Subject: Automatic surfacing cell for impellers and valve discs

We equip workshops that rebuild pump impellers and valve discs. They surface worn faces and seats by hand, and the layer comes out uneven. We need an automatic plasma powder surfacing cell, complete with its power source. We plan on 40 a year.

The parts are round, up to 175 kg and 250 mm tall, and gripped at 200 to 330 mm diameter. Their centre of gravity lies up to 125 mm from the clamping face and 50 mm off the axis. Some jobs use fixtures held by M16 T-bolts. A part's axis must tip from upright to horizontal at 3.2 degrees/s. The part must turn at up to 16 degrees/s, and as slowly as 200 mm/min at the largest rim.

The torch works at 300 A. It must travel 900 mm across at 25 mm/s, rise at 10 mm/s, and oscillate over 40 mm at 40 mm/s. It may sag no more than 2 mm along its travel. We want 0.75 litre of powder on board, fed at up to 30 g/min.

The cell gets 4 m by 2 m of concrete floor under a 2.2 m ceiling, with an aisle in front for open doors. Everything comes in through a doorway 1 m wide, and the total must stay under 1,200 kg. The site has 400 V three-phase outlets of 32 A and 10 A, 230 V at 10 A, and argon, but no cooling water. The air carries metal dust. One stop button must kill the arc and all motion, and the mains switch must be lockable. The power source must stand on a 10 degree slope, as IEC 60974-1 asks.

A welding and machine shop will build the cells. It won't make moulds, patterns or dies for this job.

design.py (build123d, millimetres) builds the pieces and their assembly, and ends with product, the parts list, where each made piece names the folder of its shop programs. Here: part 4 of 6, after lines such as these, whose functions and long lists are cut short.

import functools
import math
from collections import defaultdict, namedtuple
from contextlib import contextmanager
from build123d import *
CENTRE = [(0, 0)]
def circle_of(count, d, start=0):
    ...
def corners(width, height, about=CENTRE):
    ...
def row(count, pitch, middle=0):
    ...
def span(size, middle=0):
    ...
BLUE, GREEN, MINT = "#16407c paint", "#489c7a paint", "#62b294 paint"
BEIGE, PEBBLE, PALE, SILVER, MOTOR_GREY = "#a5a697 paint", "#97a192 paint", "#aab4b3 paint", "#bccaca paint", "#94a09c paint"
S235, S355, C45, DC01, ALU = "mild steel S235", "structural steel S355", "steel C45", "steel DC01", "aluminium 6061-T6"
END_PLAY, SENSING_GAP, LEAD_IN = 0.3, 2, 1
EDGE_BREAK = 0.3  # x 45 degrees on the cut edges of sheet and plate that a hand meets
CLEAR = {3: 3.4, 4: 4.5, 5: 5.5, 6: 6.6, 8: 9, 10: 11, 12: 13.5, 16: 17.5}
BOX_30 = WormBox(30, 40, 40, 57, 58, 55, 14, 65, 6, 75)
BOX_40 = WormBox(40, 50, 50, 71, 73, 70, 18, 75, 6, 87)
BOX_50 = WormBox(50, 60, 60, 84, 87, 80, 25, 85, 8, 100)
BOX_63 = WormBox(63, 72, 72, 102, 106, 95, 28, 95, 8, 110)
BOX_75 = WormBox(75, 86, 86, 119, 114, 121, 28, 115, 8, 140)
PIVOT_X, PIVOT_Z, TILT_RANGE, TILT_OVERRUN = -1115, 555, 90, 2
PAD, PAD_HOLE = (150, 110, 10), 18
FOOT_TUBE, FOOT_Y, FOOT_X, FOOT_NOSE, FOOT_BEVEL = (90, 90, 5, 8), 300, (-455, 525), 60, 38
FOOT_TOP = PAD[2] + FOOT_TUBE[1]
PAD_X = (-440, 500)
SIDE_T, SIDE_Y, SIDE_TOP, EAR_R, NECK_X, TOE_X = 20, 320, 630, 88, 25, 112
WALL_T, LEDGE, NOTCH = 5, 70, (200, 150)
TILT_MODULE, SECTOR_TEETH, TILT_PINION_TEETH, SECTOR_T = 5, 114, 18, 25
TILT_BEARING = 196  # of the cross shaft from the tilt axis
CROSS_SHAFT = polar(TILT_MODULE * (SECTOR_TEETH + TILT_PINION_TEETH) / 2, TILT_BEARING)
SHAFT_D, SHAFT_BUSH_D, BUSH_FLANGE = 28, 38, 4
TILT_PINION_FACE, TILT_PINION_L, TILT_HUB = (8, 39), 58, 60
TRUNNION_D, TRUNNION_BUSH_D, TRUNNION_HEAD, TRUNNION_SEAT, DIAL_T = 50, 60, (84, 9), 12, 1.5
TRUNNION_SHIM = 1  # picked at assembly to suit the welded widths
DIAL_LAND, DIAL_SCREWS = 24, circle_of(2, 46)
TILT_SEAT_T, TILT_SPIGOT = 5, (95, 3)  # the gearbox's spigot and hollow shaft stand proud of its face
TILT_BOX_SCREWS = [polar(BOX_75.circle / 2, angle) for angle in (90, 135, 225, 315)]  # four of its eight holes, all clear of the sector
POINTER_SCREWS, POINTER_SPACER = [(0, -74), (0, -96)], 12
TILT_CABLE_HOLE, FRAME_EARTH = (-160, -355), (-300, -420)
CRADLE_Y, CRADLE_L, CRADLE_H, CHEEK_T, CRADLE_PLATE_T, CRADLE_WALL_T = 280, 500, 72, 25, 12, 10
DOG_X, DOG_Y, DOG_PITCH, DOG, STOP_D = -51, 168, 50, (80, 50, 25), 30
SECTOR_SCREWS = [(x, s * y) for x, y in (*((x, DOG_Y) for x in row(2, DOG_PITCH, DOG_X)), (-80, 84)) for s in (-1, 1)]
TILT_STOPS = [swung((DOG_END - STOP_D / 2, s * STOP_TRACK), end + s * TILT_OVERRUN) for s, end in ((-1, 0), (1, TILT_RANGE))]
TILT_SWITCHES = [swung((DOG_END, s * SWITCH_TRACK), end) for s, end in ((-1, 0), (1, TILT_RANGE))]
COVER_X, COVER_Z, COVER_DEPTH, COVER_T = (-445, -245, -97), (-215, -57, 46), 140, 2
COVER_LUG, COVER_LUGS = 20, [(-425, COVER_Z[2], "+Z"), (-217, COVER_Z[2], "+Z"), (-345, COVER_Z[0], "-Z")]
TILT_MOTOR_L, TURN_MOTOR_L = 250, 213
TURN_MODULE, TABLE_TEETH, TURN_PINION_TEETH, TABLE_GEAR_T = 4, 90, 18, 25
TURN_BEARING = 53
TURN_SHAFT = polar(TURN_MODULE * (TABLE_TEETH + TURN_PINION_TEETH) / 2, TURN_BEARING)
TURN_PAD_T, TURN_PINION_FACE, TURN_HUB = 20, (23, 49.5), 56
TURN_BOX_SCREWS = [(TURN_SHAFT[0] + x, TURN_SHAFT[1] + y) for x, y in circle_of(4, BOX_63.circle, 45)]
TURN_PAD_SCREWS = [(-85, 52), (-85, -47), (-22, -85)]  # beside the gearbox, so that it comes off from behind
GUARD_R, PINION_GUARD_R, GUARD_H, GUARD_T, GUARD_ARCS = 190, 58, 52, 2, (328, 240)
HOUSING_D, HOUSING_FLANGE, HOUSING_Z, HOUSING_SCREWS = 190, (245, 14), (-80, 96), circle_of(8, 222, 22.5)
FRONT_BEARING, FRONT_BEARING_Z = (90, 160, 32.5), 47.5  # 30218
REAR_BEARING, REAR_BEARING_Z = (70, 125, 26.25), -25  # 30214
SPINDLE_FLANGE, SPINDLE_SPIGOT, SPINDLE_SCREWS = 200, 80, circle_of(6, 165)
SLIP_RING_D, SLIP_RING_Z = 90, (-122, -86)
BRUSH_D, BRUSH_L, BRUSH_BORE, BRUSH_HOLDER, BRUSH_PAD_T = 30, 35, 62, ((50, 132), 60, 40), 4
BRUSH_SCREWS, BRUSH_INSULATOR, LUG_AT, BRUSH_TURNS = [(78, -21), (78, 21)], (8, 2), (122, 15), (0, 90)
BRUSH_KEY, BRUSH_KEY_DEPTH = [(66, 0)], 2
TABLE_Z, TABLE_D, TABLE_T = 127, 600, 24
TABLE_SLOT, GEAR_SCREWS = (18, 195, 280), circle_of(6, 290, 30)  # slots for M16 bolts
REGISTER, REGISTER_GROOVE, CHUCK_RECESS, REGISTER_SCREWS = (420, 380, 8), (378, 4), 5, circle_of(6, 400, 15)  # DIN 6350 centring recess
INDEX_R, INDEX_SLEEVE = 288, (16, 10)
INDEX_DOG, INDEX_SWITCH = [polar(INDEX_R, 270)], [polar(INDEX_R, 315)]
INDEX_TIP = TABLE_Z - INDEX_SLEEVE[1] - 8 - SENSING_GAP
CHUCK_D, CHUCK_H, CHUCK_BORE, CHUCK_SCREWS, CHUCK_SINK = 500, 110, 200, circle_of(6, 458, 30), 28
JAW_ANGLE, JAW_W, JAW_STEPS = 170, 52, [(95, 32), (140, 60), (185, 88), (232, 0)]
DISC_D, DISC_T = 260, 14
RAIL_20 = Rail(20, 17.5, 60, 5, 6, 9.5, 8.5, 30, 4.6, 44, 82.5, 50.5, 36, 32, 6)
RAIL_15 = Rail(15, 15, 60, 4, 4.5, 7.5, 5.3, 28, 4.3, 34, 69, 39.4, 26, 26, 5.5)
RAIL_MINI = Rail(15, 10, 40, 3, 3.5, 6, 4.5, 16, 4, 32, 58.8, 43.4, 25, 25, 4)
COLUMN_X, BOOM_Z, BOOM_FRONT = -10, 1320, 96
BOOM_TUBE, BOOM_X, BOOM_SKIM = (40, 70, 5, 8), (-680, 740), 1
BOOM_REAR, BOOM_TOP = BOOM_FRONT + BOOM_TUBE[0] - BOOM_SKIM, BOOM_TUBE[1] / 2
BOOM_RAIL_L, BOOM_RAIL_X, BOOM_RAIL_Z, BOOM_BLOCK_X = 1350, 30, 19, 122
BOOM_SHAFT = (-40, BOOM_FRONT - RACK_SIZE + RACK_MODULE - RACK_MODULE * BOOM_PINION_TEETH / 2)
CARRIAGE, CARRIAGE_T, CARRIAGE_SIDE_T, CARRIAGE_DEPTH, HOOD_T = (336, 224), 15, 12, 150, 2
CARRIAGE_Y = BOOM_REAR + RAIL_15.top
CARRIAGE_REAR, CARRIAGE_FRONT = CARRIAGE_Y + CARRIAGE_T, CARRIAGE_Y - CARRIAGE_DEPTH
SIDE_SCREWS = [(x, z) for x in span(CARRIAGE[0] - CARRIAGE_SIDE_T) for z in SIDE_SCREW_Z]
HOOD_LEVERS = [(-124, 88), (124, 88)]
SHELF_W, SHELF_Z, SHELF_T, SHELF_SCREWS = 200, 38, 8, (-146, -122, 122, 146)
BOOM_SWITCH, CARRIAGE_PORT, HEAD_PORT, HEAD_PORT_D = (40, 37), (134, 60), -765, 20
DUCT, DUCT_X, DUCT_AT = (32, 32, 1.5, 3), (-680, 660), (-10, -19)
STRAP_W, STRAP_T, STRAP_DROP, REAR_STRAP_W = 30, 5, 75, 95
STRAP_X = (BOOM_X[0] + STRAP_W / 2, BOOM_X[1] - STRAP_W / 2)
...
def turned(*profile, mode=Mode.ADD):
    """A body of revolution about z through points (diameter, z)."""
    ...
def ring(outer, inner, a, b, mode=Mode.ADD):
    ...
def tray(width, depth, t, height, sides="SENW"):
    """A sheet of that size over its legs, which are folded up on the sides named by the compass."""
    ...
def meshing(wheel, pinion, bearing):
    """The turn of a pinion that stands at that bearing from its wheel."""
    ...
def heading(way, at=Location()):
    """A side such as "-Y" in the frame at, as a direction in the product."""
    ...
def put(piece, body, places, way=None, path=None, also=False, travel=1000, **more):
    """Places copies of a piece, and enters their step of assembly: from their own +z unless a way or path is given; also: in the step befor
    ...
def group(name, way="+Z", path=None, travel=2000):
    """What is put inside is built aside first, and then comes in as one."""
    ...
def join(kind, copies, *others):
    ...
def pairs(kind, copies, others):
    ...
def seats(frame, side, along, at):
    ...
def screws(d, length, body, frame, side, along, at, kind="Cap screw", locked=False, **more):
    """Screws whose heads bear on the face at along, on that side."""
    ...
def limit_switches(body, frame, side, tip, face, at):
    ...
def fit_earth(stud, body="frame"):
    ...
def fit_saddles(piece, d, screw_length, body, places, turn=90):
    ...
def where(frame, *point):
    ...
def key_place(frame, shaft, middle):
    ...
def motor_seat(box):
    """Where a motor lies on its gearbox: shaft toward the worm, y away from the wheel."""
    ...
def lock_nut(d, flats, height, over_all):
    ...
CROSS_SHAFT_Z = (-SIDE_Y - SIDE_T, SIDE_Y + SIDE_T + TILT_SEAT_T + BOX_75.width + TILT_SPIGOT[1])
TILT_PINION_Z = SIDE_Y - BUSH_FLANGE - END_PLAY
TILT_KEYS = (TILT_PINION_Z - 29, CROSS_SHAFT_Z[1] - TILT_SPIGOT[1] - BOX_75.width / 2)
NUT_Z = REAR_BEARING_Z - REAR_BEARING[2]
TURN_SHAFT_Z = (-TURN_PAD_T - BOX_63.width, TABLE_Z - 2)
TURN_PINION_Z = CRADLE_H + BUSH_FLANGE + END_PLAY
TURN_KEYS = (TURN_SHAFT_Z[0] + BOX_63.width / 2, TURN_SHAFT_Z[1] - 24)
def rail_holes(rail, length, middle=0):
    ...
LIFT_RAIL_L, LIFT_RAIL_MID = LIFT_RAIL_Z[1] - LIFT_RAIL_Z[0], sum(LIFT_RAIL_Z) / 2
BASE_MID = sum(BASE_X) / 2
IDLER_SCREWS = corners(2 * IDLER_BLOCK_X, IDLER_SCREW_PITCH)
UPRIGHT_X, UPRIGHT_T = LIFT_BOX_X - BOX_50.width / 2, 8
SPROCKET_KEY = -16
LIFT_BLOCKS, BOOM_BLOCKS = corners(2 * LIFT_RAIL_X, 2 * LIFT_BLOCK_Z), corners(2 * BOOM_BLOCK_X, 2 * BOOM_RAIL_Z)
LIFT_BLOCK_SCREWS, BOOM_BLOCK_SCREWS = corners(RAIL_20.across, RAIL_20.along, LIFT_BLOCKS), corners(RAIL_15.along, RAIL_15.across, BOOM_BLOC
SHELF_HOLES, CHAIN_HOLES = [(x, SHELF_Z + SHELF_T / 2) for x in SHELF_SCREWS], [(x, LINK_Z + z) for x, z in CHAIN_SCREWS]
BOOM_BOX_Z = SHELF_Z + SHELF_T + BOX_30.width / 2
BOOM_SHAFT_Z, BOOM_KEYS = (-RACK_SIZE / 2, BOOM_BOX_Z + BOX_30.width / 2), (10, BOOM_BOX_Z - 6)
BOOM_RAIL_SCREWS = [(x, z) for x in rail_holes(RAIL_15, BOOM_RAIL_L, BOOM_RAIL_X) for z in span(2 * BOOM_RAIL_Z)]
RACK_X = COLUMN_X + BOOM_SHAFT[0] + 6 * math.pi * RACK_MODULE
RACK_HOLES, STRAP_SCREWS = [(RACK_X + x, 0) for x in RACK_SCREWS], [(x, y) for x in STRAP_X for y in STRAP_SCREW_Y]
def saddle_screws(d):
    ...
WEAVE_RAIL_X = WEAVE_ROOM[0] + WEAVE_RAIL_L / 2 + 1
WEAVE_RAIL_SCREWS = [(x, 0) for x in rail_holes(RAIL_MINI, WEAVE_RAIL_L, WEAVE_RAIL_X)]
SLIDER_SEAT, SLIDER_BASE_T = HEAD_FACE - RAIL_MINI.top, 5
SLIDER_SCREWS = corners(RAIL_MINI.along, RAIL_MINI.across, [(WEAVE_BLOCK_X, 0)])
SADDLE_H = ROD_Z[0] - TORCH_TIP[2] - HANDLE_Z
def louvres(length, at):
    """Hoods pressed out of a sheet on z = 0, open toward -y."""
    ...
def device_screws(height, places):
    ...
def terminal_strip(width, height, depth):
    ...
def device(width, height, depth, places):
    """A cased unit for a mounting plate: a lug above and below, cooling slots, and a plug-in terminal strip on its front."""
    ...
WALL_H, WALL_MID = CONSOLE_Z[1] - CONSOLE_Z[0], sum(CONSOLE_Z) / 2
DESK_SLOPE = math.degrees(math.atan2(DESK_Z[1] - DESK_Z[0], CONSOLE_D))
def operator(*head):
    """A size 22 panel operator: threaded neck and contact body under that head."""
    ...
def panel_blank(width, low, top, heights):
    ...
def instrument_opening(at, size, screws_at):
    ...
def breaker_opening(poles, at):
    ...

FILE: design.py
@made(DC01, GREEN)
def make_chiller_front_panel():
    with BuildPart() as panel:
        panel_blank(BAY_W, -CHILLER_H / 2, CHILLER_SPLIT, CHILLER_SCREWS[:2])
        louvres(CHILLER_LOUVRE_L, CHILLER_LOUVRES)
    return panel.part


@made(DC01, GREEN)
def make_chiller_control_panel():
    with BuildPart() as panel:
        panel_blank(BAY_W, CHILLER_SPLIT, CHILLER_H / 2, CHILLER_SCREWS[2:])
        instrument_opening(THERMOSTAT_AT, THERMOSTAT, THERMOSTAT_SCREWS)
    return panel.part


@made("aluminium 5052-H32", "aluminium")
def make_rating_plate():
    width, height, thick = RATING_PLATE
    with BuildPart() as plate:
        slab(span(width), span(height), (0, thick), 3)
    return plate.part


@made(S235, GREEN)
def make_earth_boss():
    with BuildPart() as boss:
        rounds(10, 0, EARTH_BOSS_L)
        taps(4, EARTH_BOSS_L, 0)
    return boss.part


@made(DC01, MINT)
def make_chiller_side_panel():
    with BuildPart() as panel:
        panel_blank(BAY_D, *span(CHILLER_H), CHILLER_SCREWS[:2] + CHILLER_SCREWS[3:])
        with Locations(GRILLE):
            Box(*GRILLE_HOLE, 4 * SKIN, mode=CUT)
    return panel.part


@made(DC01, GREEN)
def make_chiller_rear_panel():
    with BuildPart() as panel:
        panel_blank(BAY_W, *span(CHILLER_H), CHILLER_SCREWS[::3])
        holes(GLAND_HOLE, 0, SKIN, CHILLER_GLANDS)
        breaker_opening(*CHILLER_BREAKER)
    return panel.part


CASTOR = "braked swivel castor, plate 70 x 70, rubber wheel 64 x 28, 80 high, 80 kg"

@bought(CASTOR, "steel", "zinc steel", 260)
def make_castor_fork():
    axle = CASTOR_WHEEL / 2 - CHILLER_Z[0]
    with BuildPart() as fork:
        slab(span(70), span(70), (-3, 0), 6)
        rounds(48, -14, -3)
        for cheek in ((-18, -15), (15, 18)):
            prism([(-15, -12), (15, -12), (CASTOR_TRAIL + 10, axle), (CASTOR_TRAIL + 5, axle - 9), (CASTOR_TRAIL - 8, axle - 8)], *cheek, Plane.XZ)
        rounds(8, -21, 21, [(CASTOR_TRAIL, axle)], "Y")
        holes(CLEAR[6], -3, 0, CASTOR_SCREWS)
    return fork.part


@bought(CASTOR, "rubber", "black rubber", 110)
def make_castor_wheel():
    with BuildPart() as wheel:
        turned((8, -15), (20, -15), (24, -11), (44, -11), (48, -14), (CASTOR_WHEEL - 6, -14), (CASTOR_WHEEL, -9), (CASTOR_WHEEL, 9), (CASTOR_WHEEL - 6, 14), (48, 14), (44, 11), (24, 11), (20, 15), (8, 15))
    return wheel.part


@bought("ISO7040 M8")
def make_stack_nut():
    return lock_nut(8, 13, 6.8, 9.2)


@bought("ISO7040 M6")
def make_transformer_nut():
    return lock_nut(6, 10, 5.2, 7)


# ---- Instruments and inner units of the stack

FLOWMETER = "panel flowmeter for argon, 1 to 25 l/min, with needle valve"


@bought(FLOWMETER, "acrylic", "#c3cfcb plastic", 60)
def make_flowmeter():
    with BuildPart() as meter:
        slab(span(22), (-14, 60), (0, 18), 3)
        rounds(12, -14, 0, METER_PORTS)
        holes(6, -14, 10, METER_PORTS)
        holes(5, 0, METER_PORTS[1][1], [(0, 10)], "Y")
        rounds(6, 18, 28)
        thread(12, 0, -14, METER_PORTS, pitch=1)
    return meter.part


@bought(FLOWMETER, "ABS", "black plastic", 8)
def make_flowmeter_knob():
    with BuildPart() as knob:
        turned((0, 28), (6, 28), (6, 18), (22, 18), (22, 30), (18, 34), (0, 34))
    return knob.part


def instrument_case(size, screws_at):
    slab(*map(span, size), (0, 6), 3)
    block(span(size[0] - 26), span(size[1] - 26), (-40, 0))
    taps(3, 0, 5, screws_at)  # in brass inserts


WELD_DISPLAY = "welding parameter display and keypad 24 V 4 W"
READOUTS, DISPLAY_KNOBS, DISPLAY_LAMPS = corners(42, 54, [(-44, 12)]), [(14, 22), (62, 22)], [(14, 43), (62, 43)]


@bought(WELD_DISPLAY, "ABS", "#b7c4c6 plastic", 380)
def make_display_case():
    with BuildPart() as case:
        instrument_case(DISPLAY, DISPLAY_SCREWS)
        with Locations([(x, y, 6) for x in row(2, 48, 36) for y in row(4, 12, -30)]):
            Box(26, 7, 2)
    return case.part


@bought(WELD_DISPLAY, "acrylic", "#33303a plastic", 6)
def make_display_readout():
    with BuildPart() as window:
        slab(span(35), span(17), (0, 2), 1)
    return window.part


@bought(WELD_DISPLAY, "ABS", "#2c3640 plastic", 5)
def make_display_knob():
    with BuildPart() as knob:
        slab(span(28), span(16), (0, 3), 4)
        rounds(14, 3, 13)
    return knob.part


@bought(WELD_DISPLAY, "acrylic", "#2c3640 plastic", 1)
def make_display_lamp():
    with BuildPart() as lamp:
        slab(span(18), span(9), (0, 3), 3)
    return lamp.part


CHILLER_CONTROL = "chiller thermostat panel 230 V 3 W, with flow alarm"


@bought(CHILLER_CONTROL, "ABS", "#2579b5 plastic", 300)
def make_thermostat_case():
    with BuildPart() as case:
        instrument_case(THERMOSTAT, THERMOSTAT_SCREWS)
    return case.part


@bought(CHILLER_CONTROL, "acrylic", "#67787c plastic", 5)
def make_thermostat_key():
    with BuildPart() as key:
        slab(span(26), span(20), (0, 3), 2)
    return key.part


@bought(CHILLER_CONTROL, "acrylic", "#b9d4d0 plastic", 1)
def make_thermostat_lamp():
    with BuildPart() as lamp:
        slab(span(22), span(6), (0, 1.5), 2)
    return lamp.part


def panel_breaker(poles, at):
    """A breaker in its steel bracket, with its nose through the panel."""
    across = span(poles * POLE)
    with BuildPart() as breaker:
        block(across, span(82), (-58, 0))
        block(across, span(45), (0, 8))
        for x in across:  # lugs for a padlock, whose shackle goes in only with the toggle down
            block((x, x - math.copysign(2.5, x)), (-4, 16), (8, 24))
        holes(7, *across, [(6, 14)], "X")
        block(span(poles * POLE - 6), (2, 10), (8, 18))
        block(span(20), span(114), (-5, 0))
        taps(4, 0, -5, BREAKER_SCREWS)
    return breaker.part


@bought("three-pole circuit breaker and isolator 400 V C32, with steel panel bracket and padlock lugs", "PA6", "white plastic", 420)
def make_source_breaker():
    return panel_breaker(*SOURCE_BREAKER)


@bought("two-pole circuit breaker and isolator 230 V C10, with steel panel bracket and padlock lugs", "PA6", "white plastic", 290)
def make_chiller_breaker():
    return panel_breaker(*CHILLER_BREAKER)


@bought("insulated welding cable socket 35-70, 400 A", "brass", "black plastic", 90)
def make_welding_socket():
    with BuildPart() as socket:
        operator((38, 0), (38, 8), (30, 12), (30, 26), (RETURN_D, 26), (RETURN_D, 2), (0, 2))
    return socket.part


SOURCE_DEVICE_SCREWS = [p for width, height, depth, places in SOURCE_DEVICES.values() for p in device_screws(height, places)]
BOARD_SCREWS = [(BOARD_AT[0] + x, BOARD_AT[1] + y) for x, y in BOARD_HOLES]


@made(S235, PALE)
def make_source_chassis():
    width, height, thick = CHASSIS
    with BuildPart() as chassis:
        tray(width, height, thick, 30, "EW")
        slab(span(CHASSIS_WINDOW[0]), span(*CHASSIS_WINDOW[1:]), (0, thick), 12, CUT)
        for left, right in SINK_WINDOWS:
            slab((-right, -left), span(SINK_WINDOW_H, SINK_Y), (0, thick), 8, CUT)
        taps(6, 0, thick, [(-MAINS_EARTH[0], MAINS_EARTH[1])])
        taps(4, 0, thick, [(-x, y) for x, y in [*SOURCE_DEVICE_SCREWS, CHASSIS_EARTH]])
        taps(3, 0, thick, [(-x, y) for x, y in BOARD_SCREWS])
    return chassis.part


@made("FR4", "green")
def make_sequence_board():
    with BuildPart() as board:
        block(span(BOARD[0]), span(BOARD[1]), (0, BOARD[2]))
        holes(3.2, 0, BOARD[2], BOARD_HOLES)
    return board.part


@bought("brass spacer M3 x 10, male and female", "brass", "brass", 2)
def make_board_spacer():
    with BuildPart() as spacer:
        hexagon(5.5, 0, STANDOFF)
        rounds(3, -5, 0)
        thread(3, 0, -5)
        taps(3, STANDOFF, STANDOFF - 6.5)
    return spacer.part


def power_module(width, height, depth, places):
    """Semiconductors on a heat sink whose fins face the chassis: air enters through a window there, and leaves above and below."""
    gap, pitch, deep = SINK_FINS
    block(span(width), span(height), (0, depth))
    with Locations([(x, 0, deep / 2) for x in row(int(width / pitch) - 1, pitch)]):
        Box(gap, height, deep, mode=CUT)
    for s in (-1, 1):
        block(span(width), (s * (height / 2 - 4), s * (height / 2 + 14)), (0, 2))
    holes(CLEAR[4], 0, 2, device_screws(height, CENTRE))


@bought("rectifier and IGBT inverter module on heat sink, 400 V, for 300 A, with thermal cut-out", "aluminium", "aluminium", 5200)
def make_inverter_module():
    width, height, depth, places = SOURCE_DEVICES["Inverter module"]
    with BuildPart() as module:
        power_module(width, height, depth, places)
        terminal_strip(width, height, depth)
    return module.part


@bought("fast-recovery diode bridge on heat sink, 70 V 400 A, with current sensor and thermal cut-out", "aluminium", "aluminium", 2400)
def make_output_rectifier():
    width, height, depth, places = SOURCE_DEVICES["Output rectifier"]
    with BuildPart() as bridge:
        power_module(width, height, depth, places)
        rounds(14, depth, depth + STUD_H, RECTIFIER_STUDS)
    return bridge.part


@bought("contactor 400 V 32 A, with mirror contact, coil 24 V with diode", "PA6", "dark grey plastic", 550)
def make_source_contactor():
    return device(*SOURCE_DEVICES["Source contactor"])


@bought("contactor 400 V 9 A, for screw mounting, coil 24 V with diode", "PA6", "dark grey plastic", 300)
def make_pilot_contactor():
    return device(*SOURCE_DEVICES["Pilot contactor"])


@bought("pilot arc supply 400 V, 3 to 20 A, fused", "aluminium", "aluminium", 1100)
def make_pilot_supply():
    return device(*SOURCE_DEVICES["Pilot supply"])


@bought("high-frequency arc igniter 24 V 10 W", "ABS", "black plastic", 500)
def make_arc_igniter():
    return device(*SOURCE_DEVICES["Arc igniter"])


@bought("argon solenoid valve 2/2, G1/8, 24 V 5 W", "brass", "brass", 160)
def make_gas_valve():
    width, height, depth, places = SOURCE_DEVICES["Gas valve"]
    with BuildPart() as valve:
        block(span(width), span(height + 28), (0, 2))
        block(span(width), span(height), (0, 24))
        rounds(width, 24, depth)
        holes(6, *span(height), [(0, 15)], "Y")
        holes(CLEAR[4], 0, 2, device_screws(height, CENTRE))
    return valve.part


def unit_foot(width, depth, at):
    slab(span(width), span(depth), (0, 3), 5)
    holes(7, 0, 3, corners(width - 20, depth - 20))


def wound_core(width, depth, at, studs):
    with BuildPart() as coil:
        unit_foot(width, depth, at)
        block(span(width - 6), span(0.4 * depth), (0, width))
        slab(span(0.66 * width), span(0.75 * depth), (0.2 * width, 0.8 * width), 20)
        rounds(14, width, width + STUD_H, studs)
    return coil.part


@bought("welding main transformer 400 V to 70 V, 300 A, with thermal cut-out", "copper", "copper", 17000)
def make_main_transformer():
    return wound_core(*SOURCE_UNITS["Main transformer"], PRIMARY_STUDS + SECONDARY_STUDS)


@bought("output choke 300 A", "copper", "copper", 7500)
def make_output_choke():
    return wound_core(*SOURCE_UNITS["Output choke"], CHOKE_STUDS)


@bought("finned condenser 2.8 kW with shrouded fan 230 V 36 W", "aluminium", "#14241f paint", 6500)
def make_condenser():
    with BuildPart() as coil:
        unit_foot(*CHILLER_UNITS["Condenser"])
        block((-52, 5), span(290), (0, 680))
        with Locations([(-52, y, 360) for y in row(23, 12)]):
            Box(20, 6, 610, mode=CUT)
        rounds(270, 5, 55, [(0, 400)], "X")
        holes(262, 5, 55, [(0, 400)], "X")
        rounds(90, 5, 70, [(0, 400)], "X")
        with Locations([Pos(30, 0, 400) * Rot(72 * k, 0, 0) * Pos(0, 0, 78) * Rot(0, 0, 25) for k in range(5)]):
            Box(2, 60, 90)
    return coil.part


@bought("hermetic compressor 230 V 750 W, 2 kW cooling, with overload cut-out", "steel", "black paint", 13000)
def make_compressor():
    with BuildPart() as pot:
        unit_foot(*CHILLER_UNITS["Compressor"])
        rounds(28, 3, 22, circle_of(3, 96))
        turned((0, 22), (110, 22), (130, 40), (130, 250), (112, 275), (60, 288), (0, 290))
        rounds(50, 110, 270, [(0, 85)])
    return pot.part


@bought("refrigerant filter drier 19 x 110, for pipe 6, on its bracket", "copper", "copper", 130)
def make_filter_drier():
    with BuildPart() as drier:
        unit_foot(*CHILLER_UNITS["Filter drier"])
        turned((0, 3), (19, 3), (19, DRIER_H - 16), (8, DRIER_H - 6), (8, DRIER_H), (0, DRIER_H))
    return drier.part


@bought("thermostatic expansion valve 2 kW, flare union M16 x 1.5, with bulb", "brass", "brass", 280)
def make_expansion_valve():
    with BuildPart() as valve:
        rounds(16, -8, 0)
        hexagon(22, 0, 8)
        block(span(20), (-28, 20), (8, 28))
        rounds(34, 20, 30, [(0, 18)], "Y")
        thread(16, 0, -8, pitch=1.5)
    return valve.part


@bought("stainless water tank 8.5 l with evaporator coil and filler cap", "stainless steel 304", "stainless steel", 4200)
def make_water_tank():
    with BuildPart() as tank:
        unit_foot(*CHILLER_UNITS["Water tank"])
        slab(span(200), span(126), (0, 360), 12)
        rounds(50, 360, 380, [(-55, 0)])
        slab(span(197), span(123), (3, 358.5), 10.5, CUT)
        holes(10, 358, 360, [(50, 0)])
        ring(100, 84, 3, 200)
        rounds(24, COIL_INLET[1], -62, [COIL_INLET[::2]], "Y")
        taps(16, COIL_INLET[1], COIL_INLET[1] + 10, [COIL_INLET[::2]], "Y", pitch=1.5)
    return tank.part


@bought("water pump 230 V 120 W, 4 bar, with flow switch and thermal cut-out", "cast iron", "#27508c paint", 4800)
def make_water_pump():
    with BuildPart() as pump:
        unit_foot(*CHILLER_UNITS["Water pump"])
        block(span(80), span(50), (0, 30))
        rounds(76, -50, 62, [(0, 62)], "X")
        rounds(64, -74, -50, [(0, 62)], "X")
        rounds(22, 62, 135, [(-62, 0)])
        block(span(46, 15), span(46), (90, 118))
    return pump.part


PIVOT = Pos(PIVOT_X, 0, PIVOT_Z)
CRADLE = PIVOT * Rot(0, 90, 0)
TABLE = CRADLE * Rot(0, 0, JAW_ANGLE)
TILT_SHAFT = PIVOT * FRONT * Pos(CROSS_SHAFT) * Rot(0, 0, meshing(SECTOR_TEETH, TILT_PINION_TEETH, TILT_BEARING) + 80)
TILT_BOX = PIVOT * FRONT * Pos(*CROSS_SHAFT, TILT_KEYS[1])
TILT_WORM = TILT_BOX * motor_seat(BOX_75)
TILT_FIRST = Plane(where(TILT_WORM, 0, 0, -BOX_40.width / 2), (0, 0, -1), (-1, 0, 0)).location
TILT_MOTOR = TILT_FIRST * motor_seat(BOX_40)
TURN_PINION = CRADLE * Pos(TURN_SHAFT) * Rot(0, 0, JAW_ANGLE + meshing(TABLE_TEETH, TURN_PINION_TEETH, TURN_BEARING - JAW_ANGLE))
TURN_BOX = CRADLE * Pos(*TURN_SHAFT, TURN_KEYS[0]) * Rot(0, 0, -90)
TURN_MOTOR = TURN_BOX * motor_seat(BOX_63) * Rot(0, 0, 90)
BRUSHES = [CRADLE * Rot(0, 0, turn) * Pos(0, 0, HOUSING_Z[0] - BRUSH_PAD_T) * Rot(0, 180, 0) for turn in BRUSH_TURNS]
LUGS = [brush * Pos(*LUG_AT, BRUSH_HOLDER[2]) * Rot(0, 0, 90) for brush in BRUSHES]
FRAME_STUD, = seats(PIVOT, "+Y", SIDE_Y + SIDE_T, [FRAME_EARTH])
DISC = Pos(PIVOT_X + FOOT_X[1] - FOOT_NOSE + FOOT_TOP / math.tan(math.radians(FOOT_BEVEL)), -FOOT_Y - 25) * Rot(0, FOOT_BEVEL, 0) * Pos(EDGE_BREAK - DISC_D / 2, 0)


def fit_positioner():
    floor, tube_z, outside = Pos(PIVOT_X, 0, 0), PAD[2] + FOOT_TUBE[1] / 2, SIDE_Y + SIDE_T
    with group("positioner frame"):  # MAG fillet welds; the bush seats are bored in line afterwards
        near_foot = put("Foot", "frame", floor * Pos(0, -FOOT_Y, tube_z))
        tubes = put("Cross tube", "frame", [floor * Pos(x, 0, tube_z) * FRONT for x in (FOOT_X[0] + FOOT_TUBE[0] / 2, TOE_X - FOOT_TUBE[0] / 2)], "+Y")
        feet = near_foot + put("Foot", "frame", floor * Pos(0, FOOT_Y, tube_z), "+Y")
        join("weld", tubes, *feet)
        for foot, y in zip(feet, (-FOOT_Y, FOOT_Y)):
            join("weld", put("Anchor pad", "frame", [floor * Pos(x, y) * Rot(0, 0, turn) for x, turn in zip(PAD_X, (180, 0))], "-Z"), foot)
        near, = join("weld", put("Near side plate", "frame", PIVOT * Pos(0, -SIDE_Y) * FRONT, "+Z"), feet[0])
        far, = join("weld", put("Far side plate", "frame", PIVOT * Pos(0, outside) * FRONT, "+Z"), feet[1])
        join("weld", put("Rear wall", "frame", floor * Pos(FOOT_X[0], 0, FOOT_TOP) * RIGHT, "-X") + put("Apron", "frame", floor, "+X"), near, far)
        join("weld", put("Tilt stop", "frame", seats(PIVOT, "-Y", SIDE_Y, TILT_STOPS), "+Z"), far)
        join("weld", put("Gearbox seat", "frame", seats(PIVOT, "-Y", -outside, [CROSS_SHAFT])), near)
        for x, z, side in COVER_LUGS:
            join("weld", put("Cover lug", "frame", PIVOT * Pos(x, -outside - COVER_LUG / 2, z) * FACING[side] * Pos(0, 0, -COVER_T), "-Y"), near)
    for plate, side, inward, s in ((near, "-Y", "+Y", -1), (far, "+Y", "-Y", 1)):
        join("press", put("Trunnion bush", "frame", seats(PIVOT, side, s * outside, CENTRE)), plate)
        join("press", put("Shaft bush", "frame", seats(PIVOT, inward, s * SIDE_Y, [CROSS_SHAFT]), path=[[0, -s * 40, 0], [0, 0, 300]]), plate)
    put("Cable gland", "frame", seats(PIVOT, "+Y", -SIDE_Y, [TILT_CABLE_HOLE]), path=[[0, 40, 0], [0, 0, 1000]])
    for piece, d, clip in zip(("Tilt cable saddle", "Cable saddle"), (TILT_CLIP_D, RETURN_D), WALL_CLIPS):
        fit_saddles(piece, d, 6, "frame", seats(floor, "+X", FOOT_X[0] + WALL_T, [clip]))

    pinion, collar = TILT_SHAFT * Pos(0, 0, TILT_PINION_Z) * DOWN, TILT_SHAFT * Pos(0, 0, -TILT_PINION_Z)
    put("Tilt pinion", "tilt shaft", pinion, "+Z")
    put("Shaft collar", "tilt shaft", collar, "+Z")
    put("Cross shaft", "tilt shaft", TILT_SHAFT)
    key = key_place(TILT_SHAFT, SHAFT_D, TILT_KEYS[0])
    put("Key 8x50", "tilt shaft", key, path=[[0, 58, 0], [20 * v for v in heading("+Z", key)], [600, 0, 0]])
    screws(6, 12, "tilt shaft", pinion, "+X", SHAFT_D / 2 + 3 + 12, [(0, TILT_PINION_L - 9)], "Set screw")
    screws(8, 8, "tilt shaft", collar, "-X", -SHAFT_D / 2 - 8, [(0, 8)], "Set screw")
    put("Key 8x50", "tilt shaft", key_place(TILT_SHAFT, SHAFT_D, TILT_KEYS[1]))
    put("Tilt gearbox", "frame", TILT_BOX)
    for piece, body, at in (("Tilt worm wheel", "tilt shaft", TILT_SHAFT * Pos(0, 0, TILT_KEYS[1])), ("Tilt worm", "tilt worm", TILT_WORM),
                            ("Tilt first gearbox", "frame", TILT_FIRST), ("Tilt first wheel", "tilt worm", TILT_FIRST), ("Tilt first worm", "tilt rotor", TILT_MOTOR),
                            ("Tilt motor", "frame", TILT_MOTOR), ("Tilt stator", "frame", TILT_MOTOR), ("Tilt brake", "frame", TILT_MOTOR), ("Tilt rotor", "tilt rotor", TILT_MOTOR)):
        put(piece, body, at, also=True)
    screws(8, 40, "frame", TILT_BOX, "-Z", -BOX_75.width / 2 - TILT_SEAT_T - SIDE_T, TILT_BOX_SCREWS, travel=100)
    put("Shaft washer", "tilt shaft", TILT_SHAFT * Pos(0, 0, CROSS_SHAFT_Z[1]))
    screws(8, 16, "tilt shaft", TILT_SHAFT, "+Z", CROSS_SHAFT_Z[1] + 4, CENTRE, locked=True)
    put("Gearbox cover", "frame", PIVOT * Pos(0, -outside - COVER_DEPTH) * FRONT)
    for x, z, side in COVER_LUGS:
        screws(5, 10, "frame", PIVOT, side, z, [(x, -outside - COVER_LUG / 2)], "Button screw", locked=True)

    with group("cradle", "+X"):
        back = put("Cradle back", "cradle", CRADLE)
        sides = [PIVOT * Rot(turn, 0, 0) * Pos(0, -CRADLE_Y) * FRONT for turn in (0, 180)]
        cheeks = put("Cradle cheek", "cradle", sides)
        pairs("weld", put("Trunnion boss", "cradle", sides), cheeks)
        walls = put("Cradle wall", "cradle", [PIVOT * Rot(turn, 0, 0) * Pos(0, 0, CRADLE_L / 2) for turn in (0, 180)])
        front, = put("Cradle front", "cradle", CRADLE * Pos(0, 0, CRADLE_H - CRADLE_PLATE_T))
        join("weld", [*back, *walls, front], *cheeks)
        join("weld", put("Gear guard", "cradle", CRADLE * Pos(0, 0, CRADLE_H) * Rot(0, 0, TURN_BEARING + 180 - GUARD_ARCS[0] / 2)), front)
        join("weld", put("Pinion guard", "cradle", CRADLE * Pos(*TURN_SHAFT, CRADLE_H) * Rot(0, 0, TURN_BEARING - GUARD_ARCS[1] / 2)), front)
        join("press", put("Shaft bush", "cradle", CRADLE * Pos(*TURN_SHAFT, CRADLE_H)), front)
        with group("spindle cartridge", "+X"):
            housing, = put("Spindle housing", "cradle", CRADLE)
            front_seat, rear_seat = CRADLE * Pos(0, 0, FRONT_BEARING_Z), CRADLE * Pos(0, 0, REAR_BEARING_Z) * DOWN
            join("press", put("Front bearing outer ring", "cradle", front_seat), housing)
            front_cone = put("Front bearing inner ring", "table", front_seat, also=True)
            join("press", put("Front seal", "cradle", CRADLE * Pos(0, 0, HOUSING_Z[1])), housing)
            spindle, = put("Spindle", "table", TABLE)
            join("press", put("Rear bearing outer ring", "cradle", rear_seat), housing)
            join("press", front_cone + put("Rear bearing inner ring", "table", rear_seat, also=True), spindle)
            put("Spindle nut", "table", CRADLE * Pos(0, 0, NUT_Z) * DOWN)
            join("press", put("Rear seal", "cradle", CRADLE * Pos(0, 0, HOUSING_Z[0]) * DOWN), housing)
            join("press", put("Slip ring", "table", CRADLE * Pos(0, 0, SLIP_RING_Z[0]), "-X"), spindle)
        screws(10, 25, "cradle", CRADLE, "+Z", CRADLE_H + HOUSING_FLANGE[1], HOUSING_SCREWS)
        put("Limit switch", "cradle", seats(CRADLE, "-Z", INDEX_TIP, INDEX_SWITCH), "+X", travel=60)
        put("Switch nut", "cradle", seats(CRADLE, "+Z", CRADLE_H, INDEX_SWITCH), travel=60)
        fit_saddles("Tilt cable saddle", TILT_CLIP_D, 10, "cradle", seats(CRADLE, "-Z", 0, [CRADLE_CLIP]), turn=0)
        for k, (brush, lug) in enumerate(zip(BRUSHES, LUGS), 1):
            with group(f"return brush {k}", path=[[40 * v for v in heading("+X", brush)], [-300, 0, 0]]):
                bore = brush * Pos(SLIP_RING_D / 2, 0, BRUSH_HOLDER[2] / 2) * RIGHT
                put("Brush holder", "cradle", brush)
                put("Brush spring", "cradle", bore * Pos(0, 0, BRUSH_L), heading("-X", brush))
                put("Return brush", "cradle", bore, heading("-X", brush))
                screws(4, 8, "cradle", brush, "+Z", (BRUSH_HOLDER[2] + BRUSH_D) / 2 - BRUSH_KEY_DEPTH + 8, BRUSH_KEY, "Set screw")
                put("Brush pad", "cradle", brush, "+X")
            put("Insulating sleeve", "cradle", seats(brush, "+Z", BRUSH_HOLDER[2], BRUSH_SCREWS))
            screws(6, 55, "cradle", brush, "+Z", BRUSH_HOLDER[2] + BRUSH_INSULATOR[1], BRUSH_SCREWS, locked=True)
            put("Return lug" if k == 1 else "Cable lug", "cradle", lug)  # the second brush is linked to the first
            screws(8, 16, "cradle", lug, "+Z", 4, CENTRE)
        with group("rotation shaft", "+X"):
            put("Rotation shaft", "rotation shaft", TURN_PINION)
            put("Key 8x36", "rotation shaft", key_place(TURN_PINION, SHAFT_D, TURN_KEYS[1]))
            put("Rotation pinion", "rotation shaft", TURN_PINION * Pos(0, 0, TURN_PINION_Z))
            screws(6, 10, "rotation shaft", TURN_PINION, "+X", SHAFT_D / 2 + 3 + 10, [(0, TURN_PINION_Z + 13)], "Set screw")
        key = key_place(TURN_PINION, SHAFT_D, TURN_KEYS[0])
        put("Key 8x50", "rotation shaft", key, path=[[10 * v for v in heading("+Z", key)], [-200, 0, 0]])
        with group("rotation drive", "-X"):
            put("Rotation gearbox", "cradle", TURN_BOX)
            for piece, body, at in (("Rotation worm wheel", "rotation shaft", TURN_PINION * Pos(0, 0, TURN_KEYS[0])), ("Rotation worm", "rotation rotor", TURN_MOTOR),
                                    ("Rotation motor", "cradle", TURN_MOTOR), ("Rotation stator", "cradle", TURN_MOTOR), ("Rotation rotor", "rotation rotor", TURN_MOTOR),
                                    ("Rotation blower", "cradle", TURN_MOTOR * Pos(0, 0, 6 - TURN_MOTOR_L))):
                put(piece, body, at, also=True)
            put("Gearbox pad", "cradle", CRADLE * Pos(*TURN_SHAFT, -TURN_PAD_T))
            screws(8, 35, "cradle", CRADLE, "+Z", 0, TURN_BOX_SCREWS)
        screws(10, 30, "cradle", CRADLE * Pos(TURN_SHAFT), "-Z", -TURN_PAD_T, TURN_PAD_SCREWS)
        put("Shaft washer", "rotation shaft", TURN_PINION * Pos(0, 0, TURN_SHAFT_Z[0]) * DOWN)
        screws(8, 16, "rotation shaft", TURN_PINION, "-Z", TURN_SHAFT_Z[0] - 4, CENTRE, locked=True)
        put("Sector", "cradle", PIVOT * Pos(0, -CRADLE_Y) * FRONT)
        screws(12, 45, "cradle", PIVOT, "-Y", -CRADLE_Y - SECTOR_T, SECTOR_SCREWS)
        put("Tilt dog", "cradle", seats(PIVOT, "+Y", CRADLE_Y, [(DOG_X, -DOG_Y), (DOG_X, DOG_Y)]))
        screws(12, 30, "cradle", PIVOT, "+Y", CRADLE_Y + 12, SECTOR_SCREWS[:4])
    for side in (FRONT, BACK):
        head = PIVOT * side * Pos(0, 0, outside + BUSH_FLANGE + END_PLAY + TRUNNION_SHIM)
        put("Trunnion shim", "cradle", head * Pos(0, 0, -TRUNNION_SHIM))
        put("Trunnion", "cradle", head)
        put("Tilt dial", "cradle", head * Pos(0, 0, TRUNNION_HEAD[1]))
        screws(3, 6, "cradle", head, "+Z", TRUNNION_HEAD[1] + DIAL_T, DIAL_SCREWS, "Button screw")
        screws(12, 100, "cradle", head, "+Z", TRUNNION_HEAD[1] + DIAL_T, CENTRE, locked=True)
    put("Pointer spacer", "frame", seats(PIVOT, "-Y", -outside, POINTER_SCREWS))
    put("Tilt pointer", "frame", PIVOT * Pos(0, -outside - POINTER_SPACER) * FRONT)
    screws(4, 20, "frame", PIVOT, "-Y", -outside - POINTER_SPACER - 3, POINTER_SCREWS, "Button screw")
    limit_switches("frame", PIVOT, "+Y", CRADLE_Y + DOG[2] + SENSING_GAP, outside, TILT_SWITCHES)
    fit_earth(FRAME_STUD)

    with group("faceplate", "+X"):
        put("Faceplate", "table", TABLE * Pos(0, 0, TABLE_Z))
        put("Table gear", "table", TABLE * Pos(0, 0, TABLE_Z - TABLE_GEAR_T), "-X")
        screws(10, 40, "table", TABLE, "-Z", TABLE_Z - TABLE_GEAR_T, GEAR_SCREWS)
        put("Index sleeve", "table", seats(TABLE, "-Z", TABLE_Z, INDEX_DOG))
        screws(8, 20, "table", TABLE, "-Z", TABLE_Z - INDEX_SLEEVE[1], INDEX_DOG)  # its head trips the index switch once a turn
    screws(12, 30, "table", TABLE, "+Z", TABLE_Z + TABLE_T - 12.5, SPINDLE_SCREWS)
    register = TABLE * Pos(0, 0, TABLE_Z + TABLE_T - REGISTER_GROOVE[1])
    put("Register ring", "table", register)
    screws(4, 10, "table", register, "+Z", REGISTER[2] / 2, REGISTER_SCREWS)
    chuck = TABLE * Pos(0, 0, TABLE_Z + TABLE_T)
    put("Chuck body", "table", chuck)
    put("Chuck scroll", "table", chuck, also=True)
    put("Chuck pinion", "table", [chuck * Rot(0, 0, turn) for turn in (60, 180, 300)], also=True)
    put("Chuck jaw", "table", [chuck * Rot(0, 0, turn) * Pos(0, 0, CHUCK_H) for turn in (0, 120, 240)], also=True)
    screws(16, 100, "table", chuck, "+Z", CHUCK_H - CHUCK_SINK, CHUCK_SCREWS)

    join("rests", put("Valve disc", "frame", DISC), feet[0])


COLUMN = Pos(COLUMN_X, 0, 0)
SLED, BOOM, HEAD = Pos(COLUMN_X, 0, BOOM_Z), Pos(0, 0, BOOM_Z), Pos(0, 0, HEAD_Z)
LIFT_SHAFT, IDLER = (COLUMN * Pos(0, SPROCKET_Y, z) * RIGHT for z in (SPROCKET_Z, IDLER_Z))
LIFT_BOX = LIFT_SHAFT * Pos(0, 0, LIFT_BOX_X)
LIFT_MOTOR = LIFT_BOX * motor_seat(BOX_50)
BOOM_PINION = SLED * Pos(BOOM_SHAFT)
BOOM_BOX = BOOM_PINION * Pos(0, 0, BOOM_BOX_Z)
BOOM_MOTOR = BOOM_BOX * motor_seat(BOX_30)
WEAVE = HEAD * Pos(WEAVE_X, 0)
WEAVE_SHAFT = WEAVE * Pos(0, WEAVE_Y) * RIGHT
DECK_STUDS = seats(COLUMN * Pos(0, COLUMN_Y), "+Z", DECK_Z + DECK[2], DECK_EARTHS)
CARRIAGE_STUD, = seats(SLED, "+Y", CARRIAGE_REAR, [CARRIAGE_EARTH])
BOOM_STUD = BOOM * Pos(STRAP_X[1], 0, BOOM_TOP + STRAP_T) * Pos(STRAP_EARTH) * Rot(0, 0, -90)
FEEDER = Pos(FEEDER_X, HEAD_FACE - FEEDER_BODY[1] / 2, FEEDER_Z)

def fit_column():
    beam_z, centre = DECK_Z - BASE_TUBE[1] / 2, COLUMN * Pos(0, COLUMN_Y)
    with group("column base"):  # MAG fillet welds
        beams = put("Base beam", "frame", Pos(BASE_X[0], BASE_Y[1], beam_z) * FRONT)
        cross = put("Base cross beam", "frame", [Pos(BASE_MID, y, beam_z) * RIGHT for y in span(BASE_CROSS, COLUMN_Y)])
        beams += put("Base beam", "frame", Pos(BASE_X[1], BASE_Y[1], beam_z) * FRONT, "+X")
        join("weld", cross, *beams)
        for beam, x, s in zip(beams, BASE_X, (1, -1)):
            join("weld", put("Anchor pad", "frame", [Pos(x + s * 35, y) * Rot(0, 0, 90 - 90 * s) for y in (BASE_Y[0] + 60, BASE_Y[1] - 60)], "-Z"), beam)
        join("weld", put("Base deck", "frame", centre * Pos(0, 0, DECK_Z)), *beams)
    rails = [COLUMN * Pos(x, COLUMN_FACE - STRIP_H, LIFT_RAIL_MID) * FRONT * Rot(0, 0, 90) for x in span(2 * LIFT_RAIL_X)]
    with group("column"):
        foot, = put("Column flange", "frame", centre * Pos(0, 0, DECK_Z + DECK[2]))
        column, = join("weld", put("Column", "frame", centre * Pos(0, 0, COLUMN_FOOT)), foot)
        join("weld", put("Column gusset", "frame", [centre * Rot(0, 0, 90 * k) * Pos(COLUMN_TUBE[k % 2] / 2, 0, COLUMN_FOOT) * FRONT for k in range(4)], "+Z"), foot, column)
        strips = join("weld", put("Rail strip", "frame", rails), column)
        cap, = join("weld", put("Column cap", "frame", COLUMN * Pos(0, COLUMN_FACE, COLUMN_TOP)), column)
        join("weld", put("Gearbox upright", "frame", LIFT_SHAFT * Pos(0, 0, UPRIGHT_X), "+Z"), cap)
        join("weld", put("Switch tab", "frame", seats(COLUMN, "-Y", SWITCH_TAB_Y, LIFT_SWITCHES), "-X"), strips[0])
    for bolts in (COLUMN_BOLTS[::2], COLUMN_BOLTS[1::2]):
        screws(12, 35, "frame", centre, "+Z", COLUMN_FOOT, bolts, "Hex bolt")
    for stud in DECK_STUDS:
        fit_earth(stud)
    put("Lift buffer", "frame", COLUMN * Pos(*BUFFER_AT, COLUMN_TOP) * DOWN, travel=30)
    fit_saddles("Cable saddle", CLIP_D, 10, "frame", seats(COLUMN, "+Y", COLUMN_REAR, COLUMN_CLIPS))
    for rail in rails:
        put("Lift rail", "frame", rail, travel=200)
        screws(5, 20, "frame", rail, "+Z", RAIL_20.height - RAIL_20.sink, [(x, 0) for x in rail_holes(RAIL_20, LIFT_RAIL_L)])

    with group("lift drive"):
        put("Lift gearbox", "frame", LIFT_BOX)
        for piece, body, at in (("Lift worm cap", "frame", LIFT_BOX), ("Lift worm wheel", "lift shaft", LIFT_BOX), ("Lift worm", "lift rotor", LIFT_MOTOR),
                                ("Lift motor", "frame", LIFT_MOTOR), ("Lift rotor", "lift rotor", LIFT_MOTOR)):
            put(piece, body, at, also=True)
        with group("lift shaft", "+X"):
            put("Lift shaft", "lift shaft", LIFT_SHAFT)
            put("Key 8x50", "lift shaft", key_place(LIFT_SHAFT, BOX_50.bore, LIFT_BOX_X))
            put("Key 8x36", "lift shaft", key_place(LIFT_SHAFT, BOX_50.bore, SPROCKET_KEY))
            put("Lift sprocket", "lift shaft", LIFT_SHAFT)
            screws(8, 8, "lift shaft", LIFT_SHAFT, "-X", -BOX_50.bore / 2 - 8, [(0, SPROCKET_KEY)], "Set screw")
    put("Shaft washer", "lift shaft", LIFT_SHAFT * Pos(0, 0, UPRIGHT_X) * DOWN)
    screws(8, 16, "lift shaft", LIFT_SHAFT, "-Z", UPRIGHT_X - 4, CENTRE, locked=True)
    screws(8, 20, "frame", LIFT_SHAFT, "-Z", UPRIGHT_X - UPRIGHT_T, circle_of(4, BOX_50.circle, 45))
    with group("idler", "-Y"):
        pin, = put("Idler pin", "frame", IDLER * Pos(0, 0, -20))
        put("Idler inner ring", "frame", IDLER)
        put("Idler sprocket", "idler", IDLER, also=True)
        for x, turn, side in ((-IDLER_BLOCK_X, 0, "-X"), (IDLER_BLOCK_X, 180, "+X")):
            join("press", put("Idler block", "frame", COLUMN * Pos(x, COLUMN_FACE, IDLER_Z) * FRONT * Rot(0, 0, turn), side), pin)
    screws(6, 30, "frame", COLUMN * Pos(0, 0, IDLER_Z), "-Y", COLUMN_FACE - IDLER_BLOCK[2], IDLER_SCREWS)


def fit_boom():
    rails = [BOOM * Pos(BOOM_RAIL_X, BOOM_REAR, z) * BACK for z in span(2 * BOOM_RAIL_Z)]
    with group("carriage with boom", path=[[0, 0, LIFT_RAIL_Z[0] - BOOM_Z - 120], [0, -1000, 0]]):  # runs onto the rails from below
        put("Boom", "boom", BOOM)
        put("Boom rack", "boom", BOOM * Pos(RACK_X, BOOM_FRONT) * FRONT)
        screws(6, 12, "boom", BOOM, "+Y", BOOM_FRONT + BOOM_TUBE[2], RACK_HOLES, travel=60)
        put("Boom rail", "boom", rails)
        screws(4, 16, "boom", BOOM, "+Y", BOOM_REAR + RAIL_15.height - RAIL_15.sink, BOOM_RAIL_SCREWS)
        for side, blocks in (("-X", BOOM_BLOCKS[:2]), ("+X", BOOM_BLOCKS[2:])):
            put("Boom block", "carriage", seats(SLED, "+Y", BOOM_REAR, blocks), side)
        put("Carriage plate", "carriage", SLED * Pos(0, CARRIAGE_REAR) * FRONT, "+Y")
        put("Chain attachment", "carriage", SLED * Pos(0, CARRIAGE_REAR, LINK_Z) * BACK)
        screws(5, 25, "carriage", SLED, "-Y", CARRIAGE_Y, CHAIN_HOLES, locked=True)
        screws(4, 20, "carriage", SLED, "+Y", CARRIAGE_REAR, BOOM_BLOCK_SCREWS)
        for x, s, inward in zip(span(CARRIAGE[0]), (1, -1), ("+X", "-X")):
            put("Carriage side", "carriage", SLED * Pos(x + s * CARRIAGE_SIDE_T / 2, 0) * RIGHT, "-Y")
            limit_switches("carriage", SLED, inward, x + s * 0.5, x + s * CARRIAGE_SIDE_T, [BOOM_SWITCH])
        put("Lift block", "carriage", [at * Rot(0, 0, 90) for at in seats(SLED, "-Y", CARRIAGE_REAR + RAIL_20.top, LIFT_BLOCKS)], "+Y")
        screws(5, 20, "carriage", SLED, "-Y", CARRIAGE_Y, LIFT_BLOCK_SCREWS, travel=200)
        with group("boom drive", path=[[0, -8, 0], [0, 0, 12], [0, -400, 0]]):
            put("Carriage shelf", "carriage", SLED * Pos(0, 0, SHELF_Z))
            put("Boom gearbox", "carriage", BOOM_BOX)
            for piece, body, at in (("Boom worm wheel", "boom shaft", BOOM_BOX), ("Boom worm", "boom rotor", BOOM_MOTOR), ("Boom motor", "carriage", BOOM_MOTOR),
                                    ("Boom rotor", "boom rotor", BOOM_MOTOR)):
                put(piece, body, at, also=True)
            screws(6, 16, "carriage", BOOM_PINION, "-Z", SHELF_Z, circle_of(4, BOX_30.circle, 45))
            with group("boom shaft", "-Z"):
                put("Boom shaft", "boom shaft", BOOM_PINION)
                put("Key 5x28", "boom shaft", [key_place(BOOM_PINION, BOX_30.bore, z) for z in BOOM_KEYS])
                put("Boom pinion", "boom shaft", BOOM_PINION * Pos(0, 0, BOOM_SHAFT_Z[0]), "-Z")
                screws(4, 6, "boom shaft", BOOM_PINION, "+X", BOX_30.bore / 2 + 2 + 6, [(0, BOOM_SHAFT_Z[0] + 29)], "Set screw")
            put("Large washer", "boom shaft", BOOM_PINION * Pos(0, 0, BOOM_SHAFT_Z[1]))
            screws(5, 10, "boom shaft", BOOM_PINION, "+Z", BOOM_SHAFT_Z[1] + 1.5, CENTRE, "Button screw", locked=True)
        screws(5, 25, "carriage", SLED, "+Y", CARRIAGE_REAR, SIDE_SCREWS + SHELF_HOLES)
        put("Cover post", "carriage", seats(SLED, "-Y", CARRIAGE_Y, HOOD_LEVERS))
        screws(6, 25, "carriage", SLED, "+Y", CARRIAGE_REAR, HOOD_LEVERS)
        fit_earth(CARRIAGE_STUD, "carriage")
    stop = COLUMN * Pos(BUFFER_AT[0], COLUMN_FACE, STOP_Z) * DOWN
    put("Lift stop", "frame", stop, "-Y")
    screws(8, 90, "frame", stop, "+Y", STOP_BLOCK[0], STOP_SCREWS)
    limit_switches("frame", COLUMN, "+Y", LIFT_SWITCH_Y, SWITCH_TAB_Y + 6, LIFT_SWITCHES)
    put("Lift buffer", "frame", COLUMN * Pos(*BUFFER_AT, STOP_Z), travel=30)
    put("Lift chain", "frame", LIFT_SHAFT, in_place="opened")
    link = SLED * Pos(0, CARRIAGE_REAR + LINK_Y, LINK_Z) * RIGHT
    from_below = [[0, 14, 0], [0, 0, -100], [0, -1000, 0]]
    pins, = put("Connecting link", "carriage", link, path=[[35, 0, 0], *from_below])
    join("press", put("Closing plate", "carriage", link * Pos(0, 0, -LINK_SPAN / 2 - LINK_PLATE_T), path=[[-15, 0, 0], *from_below]), pins)
    face = CARRIAGE_FRONT - HOOD_T
    put("Carriage cover", "carriage", SLED * Pos(0, face) * BACK, "-Y")
    screws(5, 10, "carriage", SLED, "-Y", face, SIDE_SCREWS, "Button screw", locked=True)
    put("Cover lever", "carriage", [at * Rot(0, 0, -92) for at in seats(SLED, "-Y", face, HOOD_LEVERS)])
    put("Carrier bracket", "carriage", SLED * Pos(CARRIAGE[0] / 2, 0) * RIGHT)
    screws(5, 16, "carriage", SLED, "+X", CARRIAGE[0] / 2 + BRACKET_T, CARRIER_SCREWS)
    put("Conduit gland", "carriage", seats(SLED, "+X", CARRIAGE[0] / 2 + BRACKET_T, [(CARRIER_Y, CARRIER_Z)]))
    put("Conduit nut", "carriage", seats(SLED, "-X", CARRIAGE[0] / 2, [(CARRIER_Y, CARRIER_Z)]))
    fit_saddles("Cable saddle", CLIP_D, 10, "carriage", seats(SLED, "-X", CARRIAGE[0] / 2, [(RISER_Y, RISER_Z)]))


def fit_duct():
    with group("lead duct", "-Y"):
        duct, = put("Lead duct", "boom", BOOM * Pos(0, *DUCT_AT) * RIGHT)
        for piece, x in zip(("Front strap", "Rear strap"), STRAP_X):
            join("weld", put(piece, "boom", BOOM * Pos(x, 0, BOOM_TOP), "-Y"), duct)
        join("press", put("Duct grommet", "boom", [BOOM * Pos(x, *DUCT_AT) * side for x, side in zip(DUCT_X, (LEFT, RIGHT))]), duct)
    put("Carrier arm", "boom", BOOM * Pos(STRAP_X[1], 0, BOOM_TOP + STRAP_T))
    screws(5, 12, "boom", BOOM, "+Z", BOOM_TOP + STRAP_T, STRAP_SCREWS[:2])
    screws(5, 20, "boom", BOOM, "+Z", BOOM_TOP + STRAP_T + CARRIER_ARM_T, STRAP_SCREWS[2:])
    saddle = BOOM * Pos(STRAP_X[1], CARRIER_Y, BOOM_TOP + STRAP_T + CARRIER_ARM_T)
    put("Conduit saddle", "boom", saddle)
    screws(5, 10, "boom", saddle, "+Z", 1, saddle_screws(CARRIER_D), "Button screw", locked=True)
    fit_earth(BOOM_STUD, "boom")


def fit_head():
    left, right = (x - WEAVE_X for x in WEAVE_ROOM)
    put("Head nut plate", "boom", BOOM * Pos(0, BOOM_FRONT + BOOM_TUBE[2]) * FRONT, "-X")
    with group("weave slide", "-Y"):
        put("Head plate", "boom", WEAVE * Pos(0, HEAD_FACE) * FRONT)
        put("Weave rail", "boom", HEAD * Pos(WEAVE_RAIL_X, HEAD_FACE) * FRONT)
        screws(3, 12, "boom", HEAD, "-Y", HEAD_FACE - RAIL_MINI.height + RAIL_MINI.sink, WEAVE_RAIL_SCREWS)
        put("Weave block", "slider", HEAD * Pos(WEAVE_BLOCK_X, HEAD_FACE) * FRONT, "-X")
        slider, = put("Weave slider", "slider", WEAVE, "-Y")
        screws(3, 8, "slider", HEAD, "-Y", SLIDER_SEAT - SLIDER_BASE_T, SLIDER_SCREWS, locked=True)
        join("press", put("Angle stop pin", "slider", WEAVE * Pos(0, ARM_T + 19, ANGLE_PIN_R) * FRONT), slider)
        screw, = put("Weave screw", "weave screw", WEAVE_SHAFT)
        put("Weave nut", "slider", WEAVE_SHAFT, also=True)
        screws(4, 20, "slider", WEAVE, "+X", SLIDER[0] / 2 + 10, NUT_SCREWS, locked=True)
        for size, z, side, housing in ((608, left - 7, "-X", "Weave end block"), (6000, right, "+X", "Weave motor block")):
            join("press", put(f"Bearing {size} inner ring", "weave screw", WEAVE_SHAFT * Pos(0, 0, z), side), screw)
            outer = put(f"Bearing {size} outer ring", "boom", WEAVE_SHAFT * Pos(0, 0, z), also=True)
            join("press", outer, *put(housing, "boom", WEAVE, side))
        screws(5, 20, "boom", HEAD, "+Y", BOOM_FRONT, END_BLOCK_SCREWS + MOTOR_BLOCK_SCREWS)  # tightened with the blocks pushed together, which leaves the screw no end play
        put("Home switch", "boom", seats(HEAD, "+Y", HOME_TIP, WEAVE_HOME), travel=40)
        put("Home switch nut", "boom", seats(HEAD, "+Y", BOOM_FRONT, WEAVE_HOME), travel=40)
        motor = HEAD * Pos(WEAVE_MOTOR_X, WEAVE_Y) * LEFT
        coupling = motor * Pos(0, 0, 5)
        with group("weave motor", "+X"):
            put("Weave motor", "boom", motor)
            put("Weave rotor", "weave screw", motor, also=True)
            put("Weave coupling", "weave screw", coupling)
            screws(4, 6, "weave screw", coupling, "+Y", 10, [(0, COUPLING_SCREWS[0])], "Set screw")
        screws(4, 6, "weave screw", coupling, "+Y", 10, [(0, COUPLING_SCREWS[1])], "Set screw", travel=50)
        screws(4, 12, "boom", motor, "-Z", -6, NEMA_23_SCREWS, travel=80)
        put("Weave cover", "boom", HEAD * Pos((WEAVE_COVER_END + HEAD_X[0]) / 2, WEAVE_FRONT - WEAVE_COVER_T - 0.5) * BACK, "-Y")
        for side, z in zip(("-Z", "+Z"), span(HEAD_H + 2 * WEAVE_COVER_T)):
            screws(4, 8, "boom", HEAD, side, z, WEAVE_COVER_SCREWS, "Button screw")
        put("Hose mast", "boom", HEAD * Pos(*MAST_AT, HEAD_H / 2))
    screws(6, 25, "boom", BOOM, "-Y", HEAD_FACE, HEAD_SCREWS)


def fit_torch():
    put("Clamp arm", "torch", WEAVE, "-Y")
    put("Angle lever", "slider", WEAVE * Pos(0, 1) * FRONT * Rot(0, 0, 66))
    tip, handle = Pos(TORCH_TIP), Pos(ROD_X, 0, TORCH_TIP[2] + HANDLE_Z)
    with group("torch on its rod", "-Y"):
        rod, = put("Drop rod", "torch", Pos(ROD_X, 0, ROD_Z[0]))
        put("Torch saddle", "torch", handle, "-Z")
        screws(6, 16, "torch", handle, "-Z", SADDLE_H - 6, CENTRE, locked=True)
        body, = put("Torch body", "torch", tip, "-Z")
        for piece in ("anode", "nozzle", "shield", "insulator", "collet body", "electrode", "back cap"):
            put("Torch " + piece, "torch", tip, also=True)
        join("clamp", put("Torch cap", "torch", handle, "-Z"), body)
        screws(5, 30, "torch", handle, "-Z", -20, SADDLE_SCREWS)
    join("clamp", put("Clamp cap", "torch", WEAVE, "-Y"), rod)
    screws(5, 30, "torch", HEAD, "-Y", -ARM_T, CAP_SCREWS)
    put("Rod knob", "torch", HEAD * Pos(KNOB_X, -ARM_T) * FRONT)
    put("Shaft washer", "torch", Pos(ROD_X, 0, ROD_Z[1]))  # keeps the rod in the slack clamp
    screws(8, 16, "torch", Pos(ROD_X, 0), "+Z", ROD_Z[1] + 4, CENTRE, "Button screw", locked=True)


def fit_feeder():
    left, right = span(FEEDER_BODY[0])
    motor, top = FEEDER * RIGHT * Pos(0, 0, left - 4), FEEDER * Pos(0, 0, FEEDER_H[1] + FUNNEL_SEAL_T)
    with group("powder feeder"):
        put("Feeder body", "boom", FEEDER)
        with group("metering drive", "-X"):
            put("Feeder motor", "boom", motor)
            put("Feeder motor shaft", "drum", motor, also=True)
            put("Feeder plate", "boom", motor)
            screws(4, 10, "boom", motor, "+Z", 4, FEEDER_MOTOR_SCREWS)
            with group("drum seals", "+X"):
                seat = FEEDER * RIGHT * Pos(0, 0, SEAL_CARRIER_X)
                carrier, = put("Seal carrier", "boom", seat)
                put("Carrier ring", "boom", seat * Pos(0, 0, SEAL_CARRIER_L / 2))
                join("press", put("Drum seal", "boom", seat * Pos(0, 0, SEAL_CARRIER_L - DRUM_SEAL[1])), carrier)
            put("Metering drum", "drum", FEEDER * RIGHT)
            screws(5, 12, "drum", FEEDER * RIGHT, "-X", -15, [(0, DRUM_SCREW_X)], "Set screw")
        screws(4, 10, "boom", motor, "-Z", 0, FEEDER_PLATE_SCREWS)
        put("Hose fitting", "boom", [FEEDER * Pos(0, 0, FEEDER_H[0]) * DOWN, *seats(FEEDER, "+X", right, [(0, GAS_Z), (0, BALANCE_PORT)])])
        put("Relief valve", "boom", FEEDER * Pos(right, 0, RELIEF_PORT) * RIGHT)
        put("Powder spout", "boom", FEEDER * Pos(0, 0, DRUM_GROOVE[0] / 2 + SPOUT_GAP))
        screws(5, 20, "boom", FEEDER, "-Y", -SPOUT[0] / 2 - 20, [(0, SPOUT_SCREW_Z)], "Set screw")
        put("Funnel seal", "boom", FEEDER * Pos(0, 0, FEEDER_H[1]))
        funnel, = put("Hopper funnel", "boom", top)
        put("Hopper spider", "boom", top * Pos(0, 0, HOPPER_SEAT))
        screws(4, 10, "boom", top, "+Z", HOPPER_SEAT + SPIDER_T, SPIDER_SCREWS)
        put("Hopper tie rod", "boom", top * Pos(0, 0, HOPPER_SEAT + 186))
        put("Tie rod nut", "boom", top * Pos(0, 0, HOPPER_SEAT + SPIDER_T))
        pipe, = join("glue", put("Balance pipe", "boom", top * Pos(*BALANCE_AT, BALANCE_Z[0])), funnel)  # retaining compound, gas-tight
        join("press", put("Balance filter", "boom", top * Pos(*BALANCE_AT, BALANCE_Z[1])), pipe)
        put("Lid ring", "boom", top * Pos(0, 0, HOPPER_SEAT + SPIDER_T - LID_GROOVE[2] / 2))
        put("Hopper tube", "boom", top * Pos(0, 0, HOPPER_SEAT + SPIDER_T))  # the tie rod clamps it between two rings
        lid = top * Pos(0, 0, HOPPER_SEAT + SPIDER_T + HOPPER_H)
        with group("hopper lid"):
            put("Hopper lid", "boom", lid)
            put("Lid ring", "boom", lid * Pos(0, 0, LID_GROOVE[2] / 2), "-Z")
        put("Lid seal", "boom", lid * Pos(0, 0, LID_T))
        put("Hopper nut", "boom", lid * Pos(0, 0, LID_T + 1))
    screws(5, 60, "boom", FEEDER, "-Y", -FEEDER_BODY[1] / 2, FEEDER_SCREWS)


CONSOLE, STACK = Pos(CONSOLE_AT), Pos(STACK_AT)
DESK = CONSOLE * Pos(0, 0, sum(DESK_Z) / 2) * Rot(DESK_SLOPE, 0, 0)
DESK_FACE = DESK * Pos(0, 0, DESK_PANEL_T + DESK_LEDGE[1] - DESK_LEDGE[0] - SKIN)
GEAR_FACE = CONSOLE * Pos(0, CONSOLE_D / 2 - SKIN - GEAR_POST_L - GEAR_PLATE[2], GEAR_PLATE_Z) * FRONT
DOOR_HINGE = CONSOLE * Pos(DOOR[0] / 2 - DOOR_PIVOT[0], DOOR_PIVOT[1] - CONSOLE_D / 2, DOOR_Z)
DOOR_SWING = round(2 * math.degrees(math.atan2(DOOR_PIVOT[0] + DOOR_GAP, DOOR_PIVOT[1])), 1)
LOCK = CONSOLE * Pos(LOCK_AT[0], -CONSOLE_D / 2, LOCK_AT[1]) * FRONT
MAIN_SWITCH = CONSOLE * Pos(CONSOLE_W / 2 - SKIN, 0, WALL_MID) * RIGHT * Pos(MAIN_SWITCH_AT)
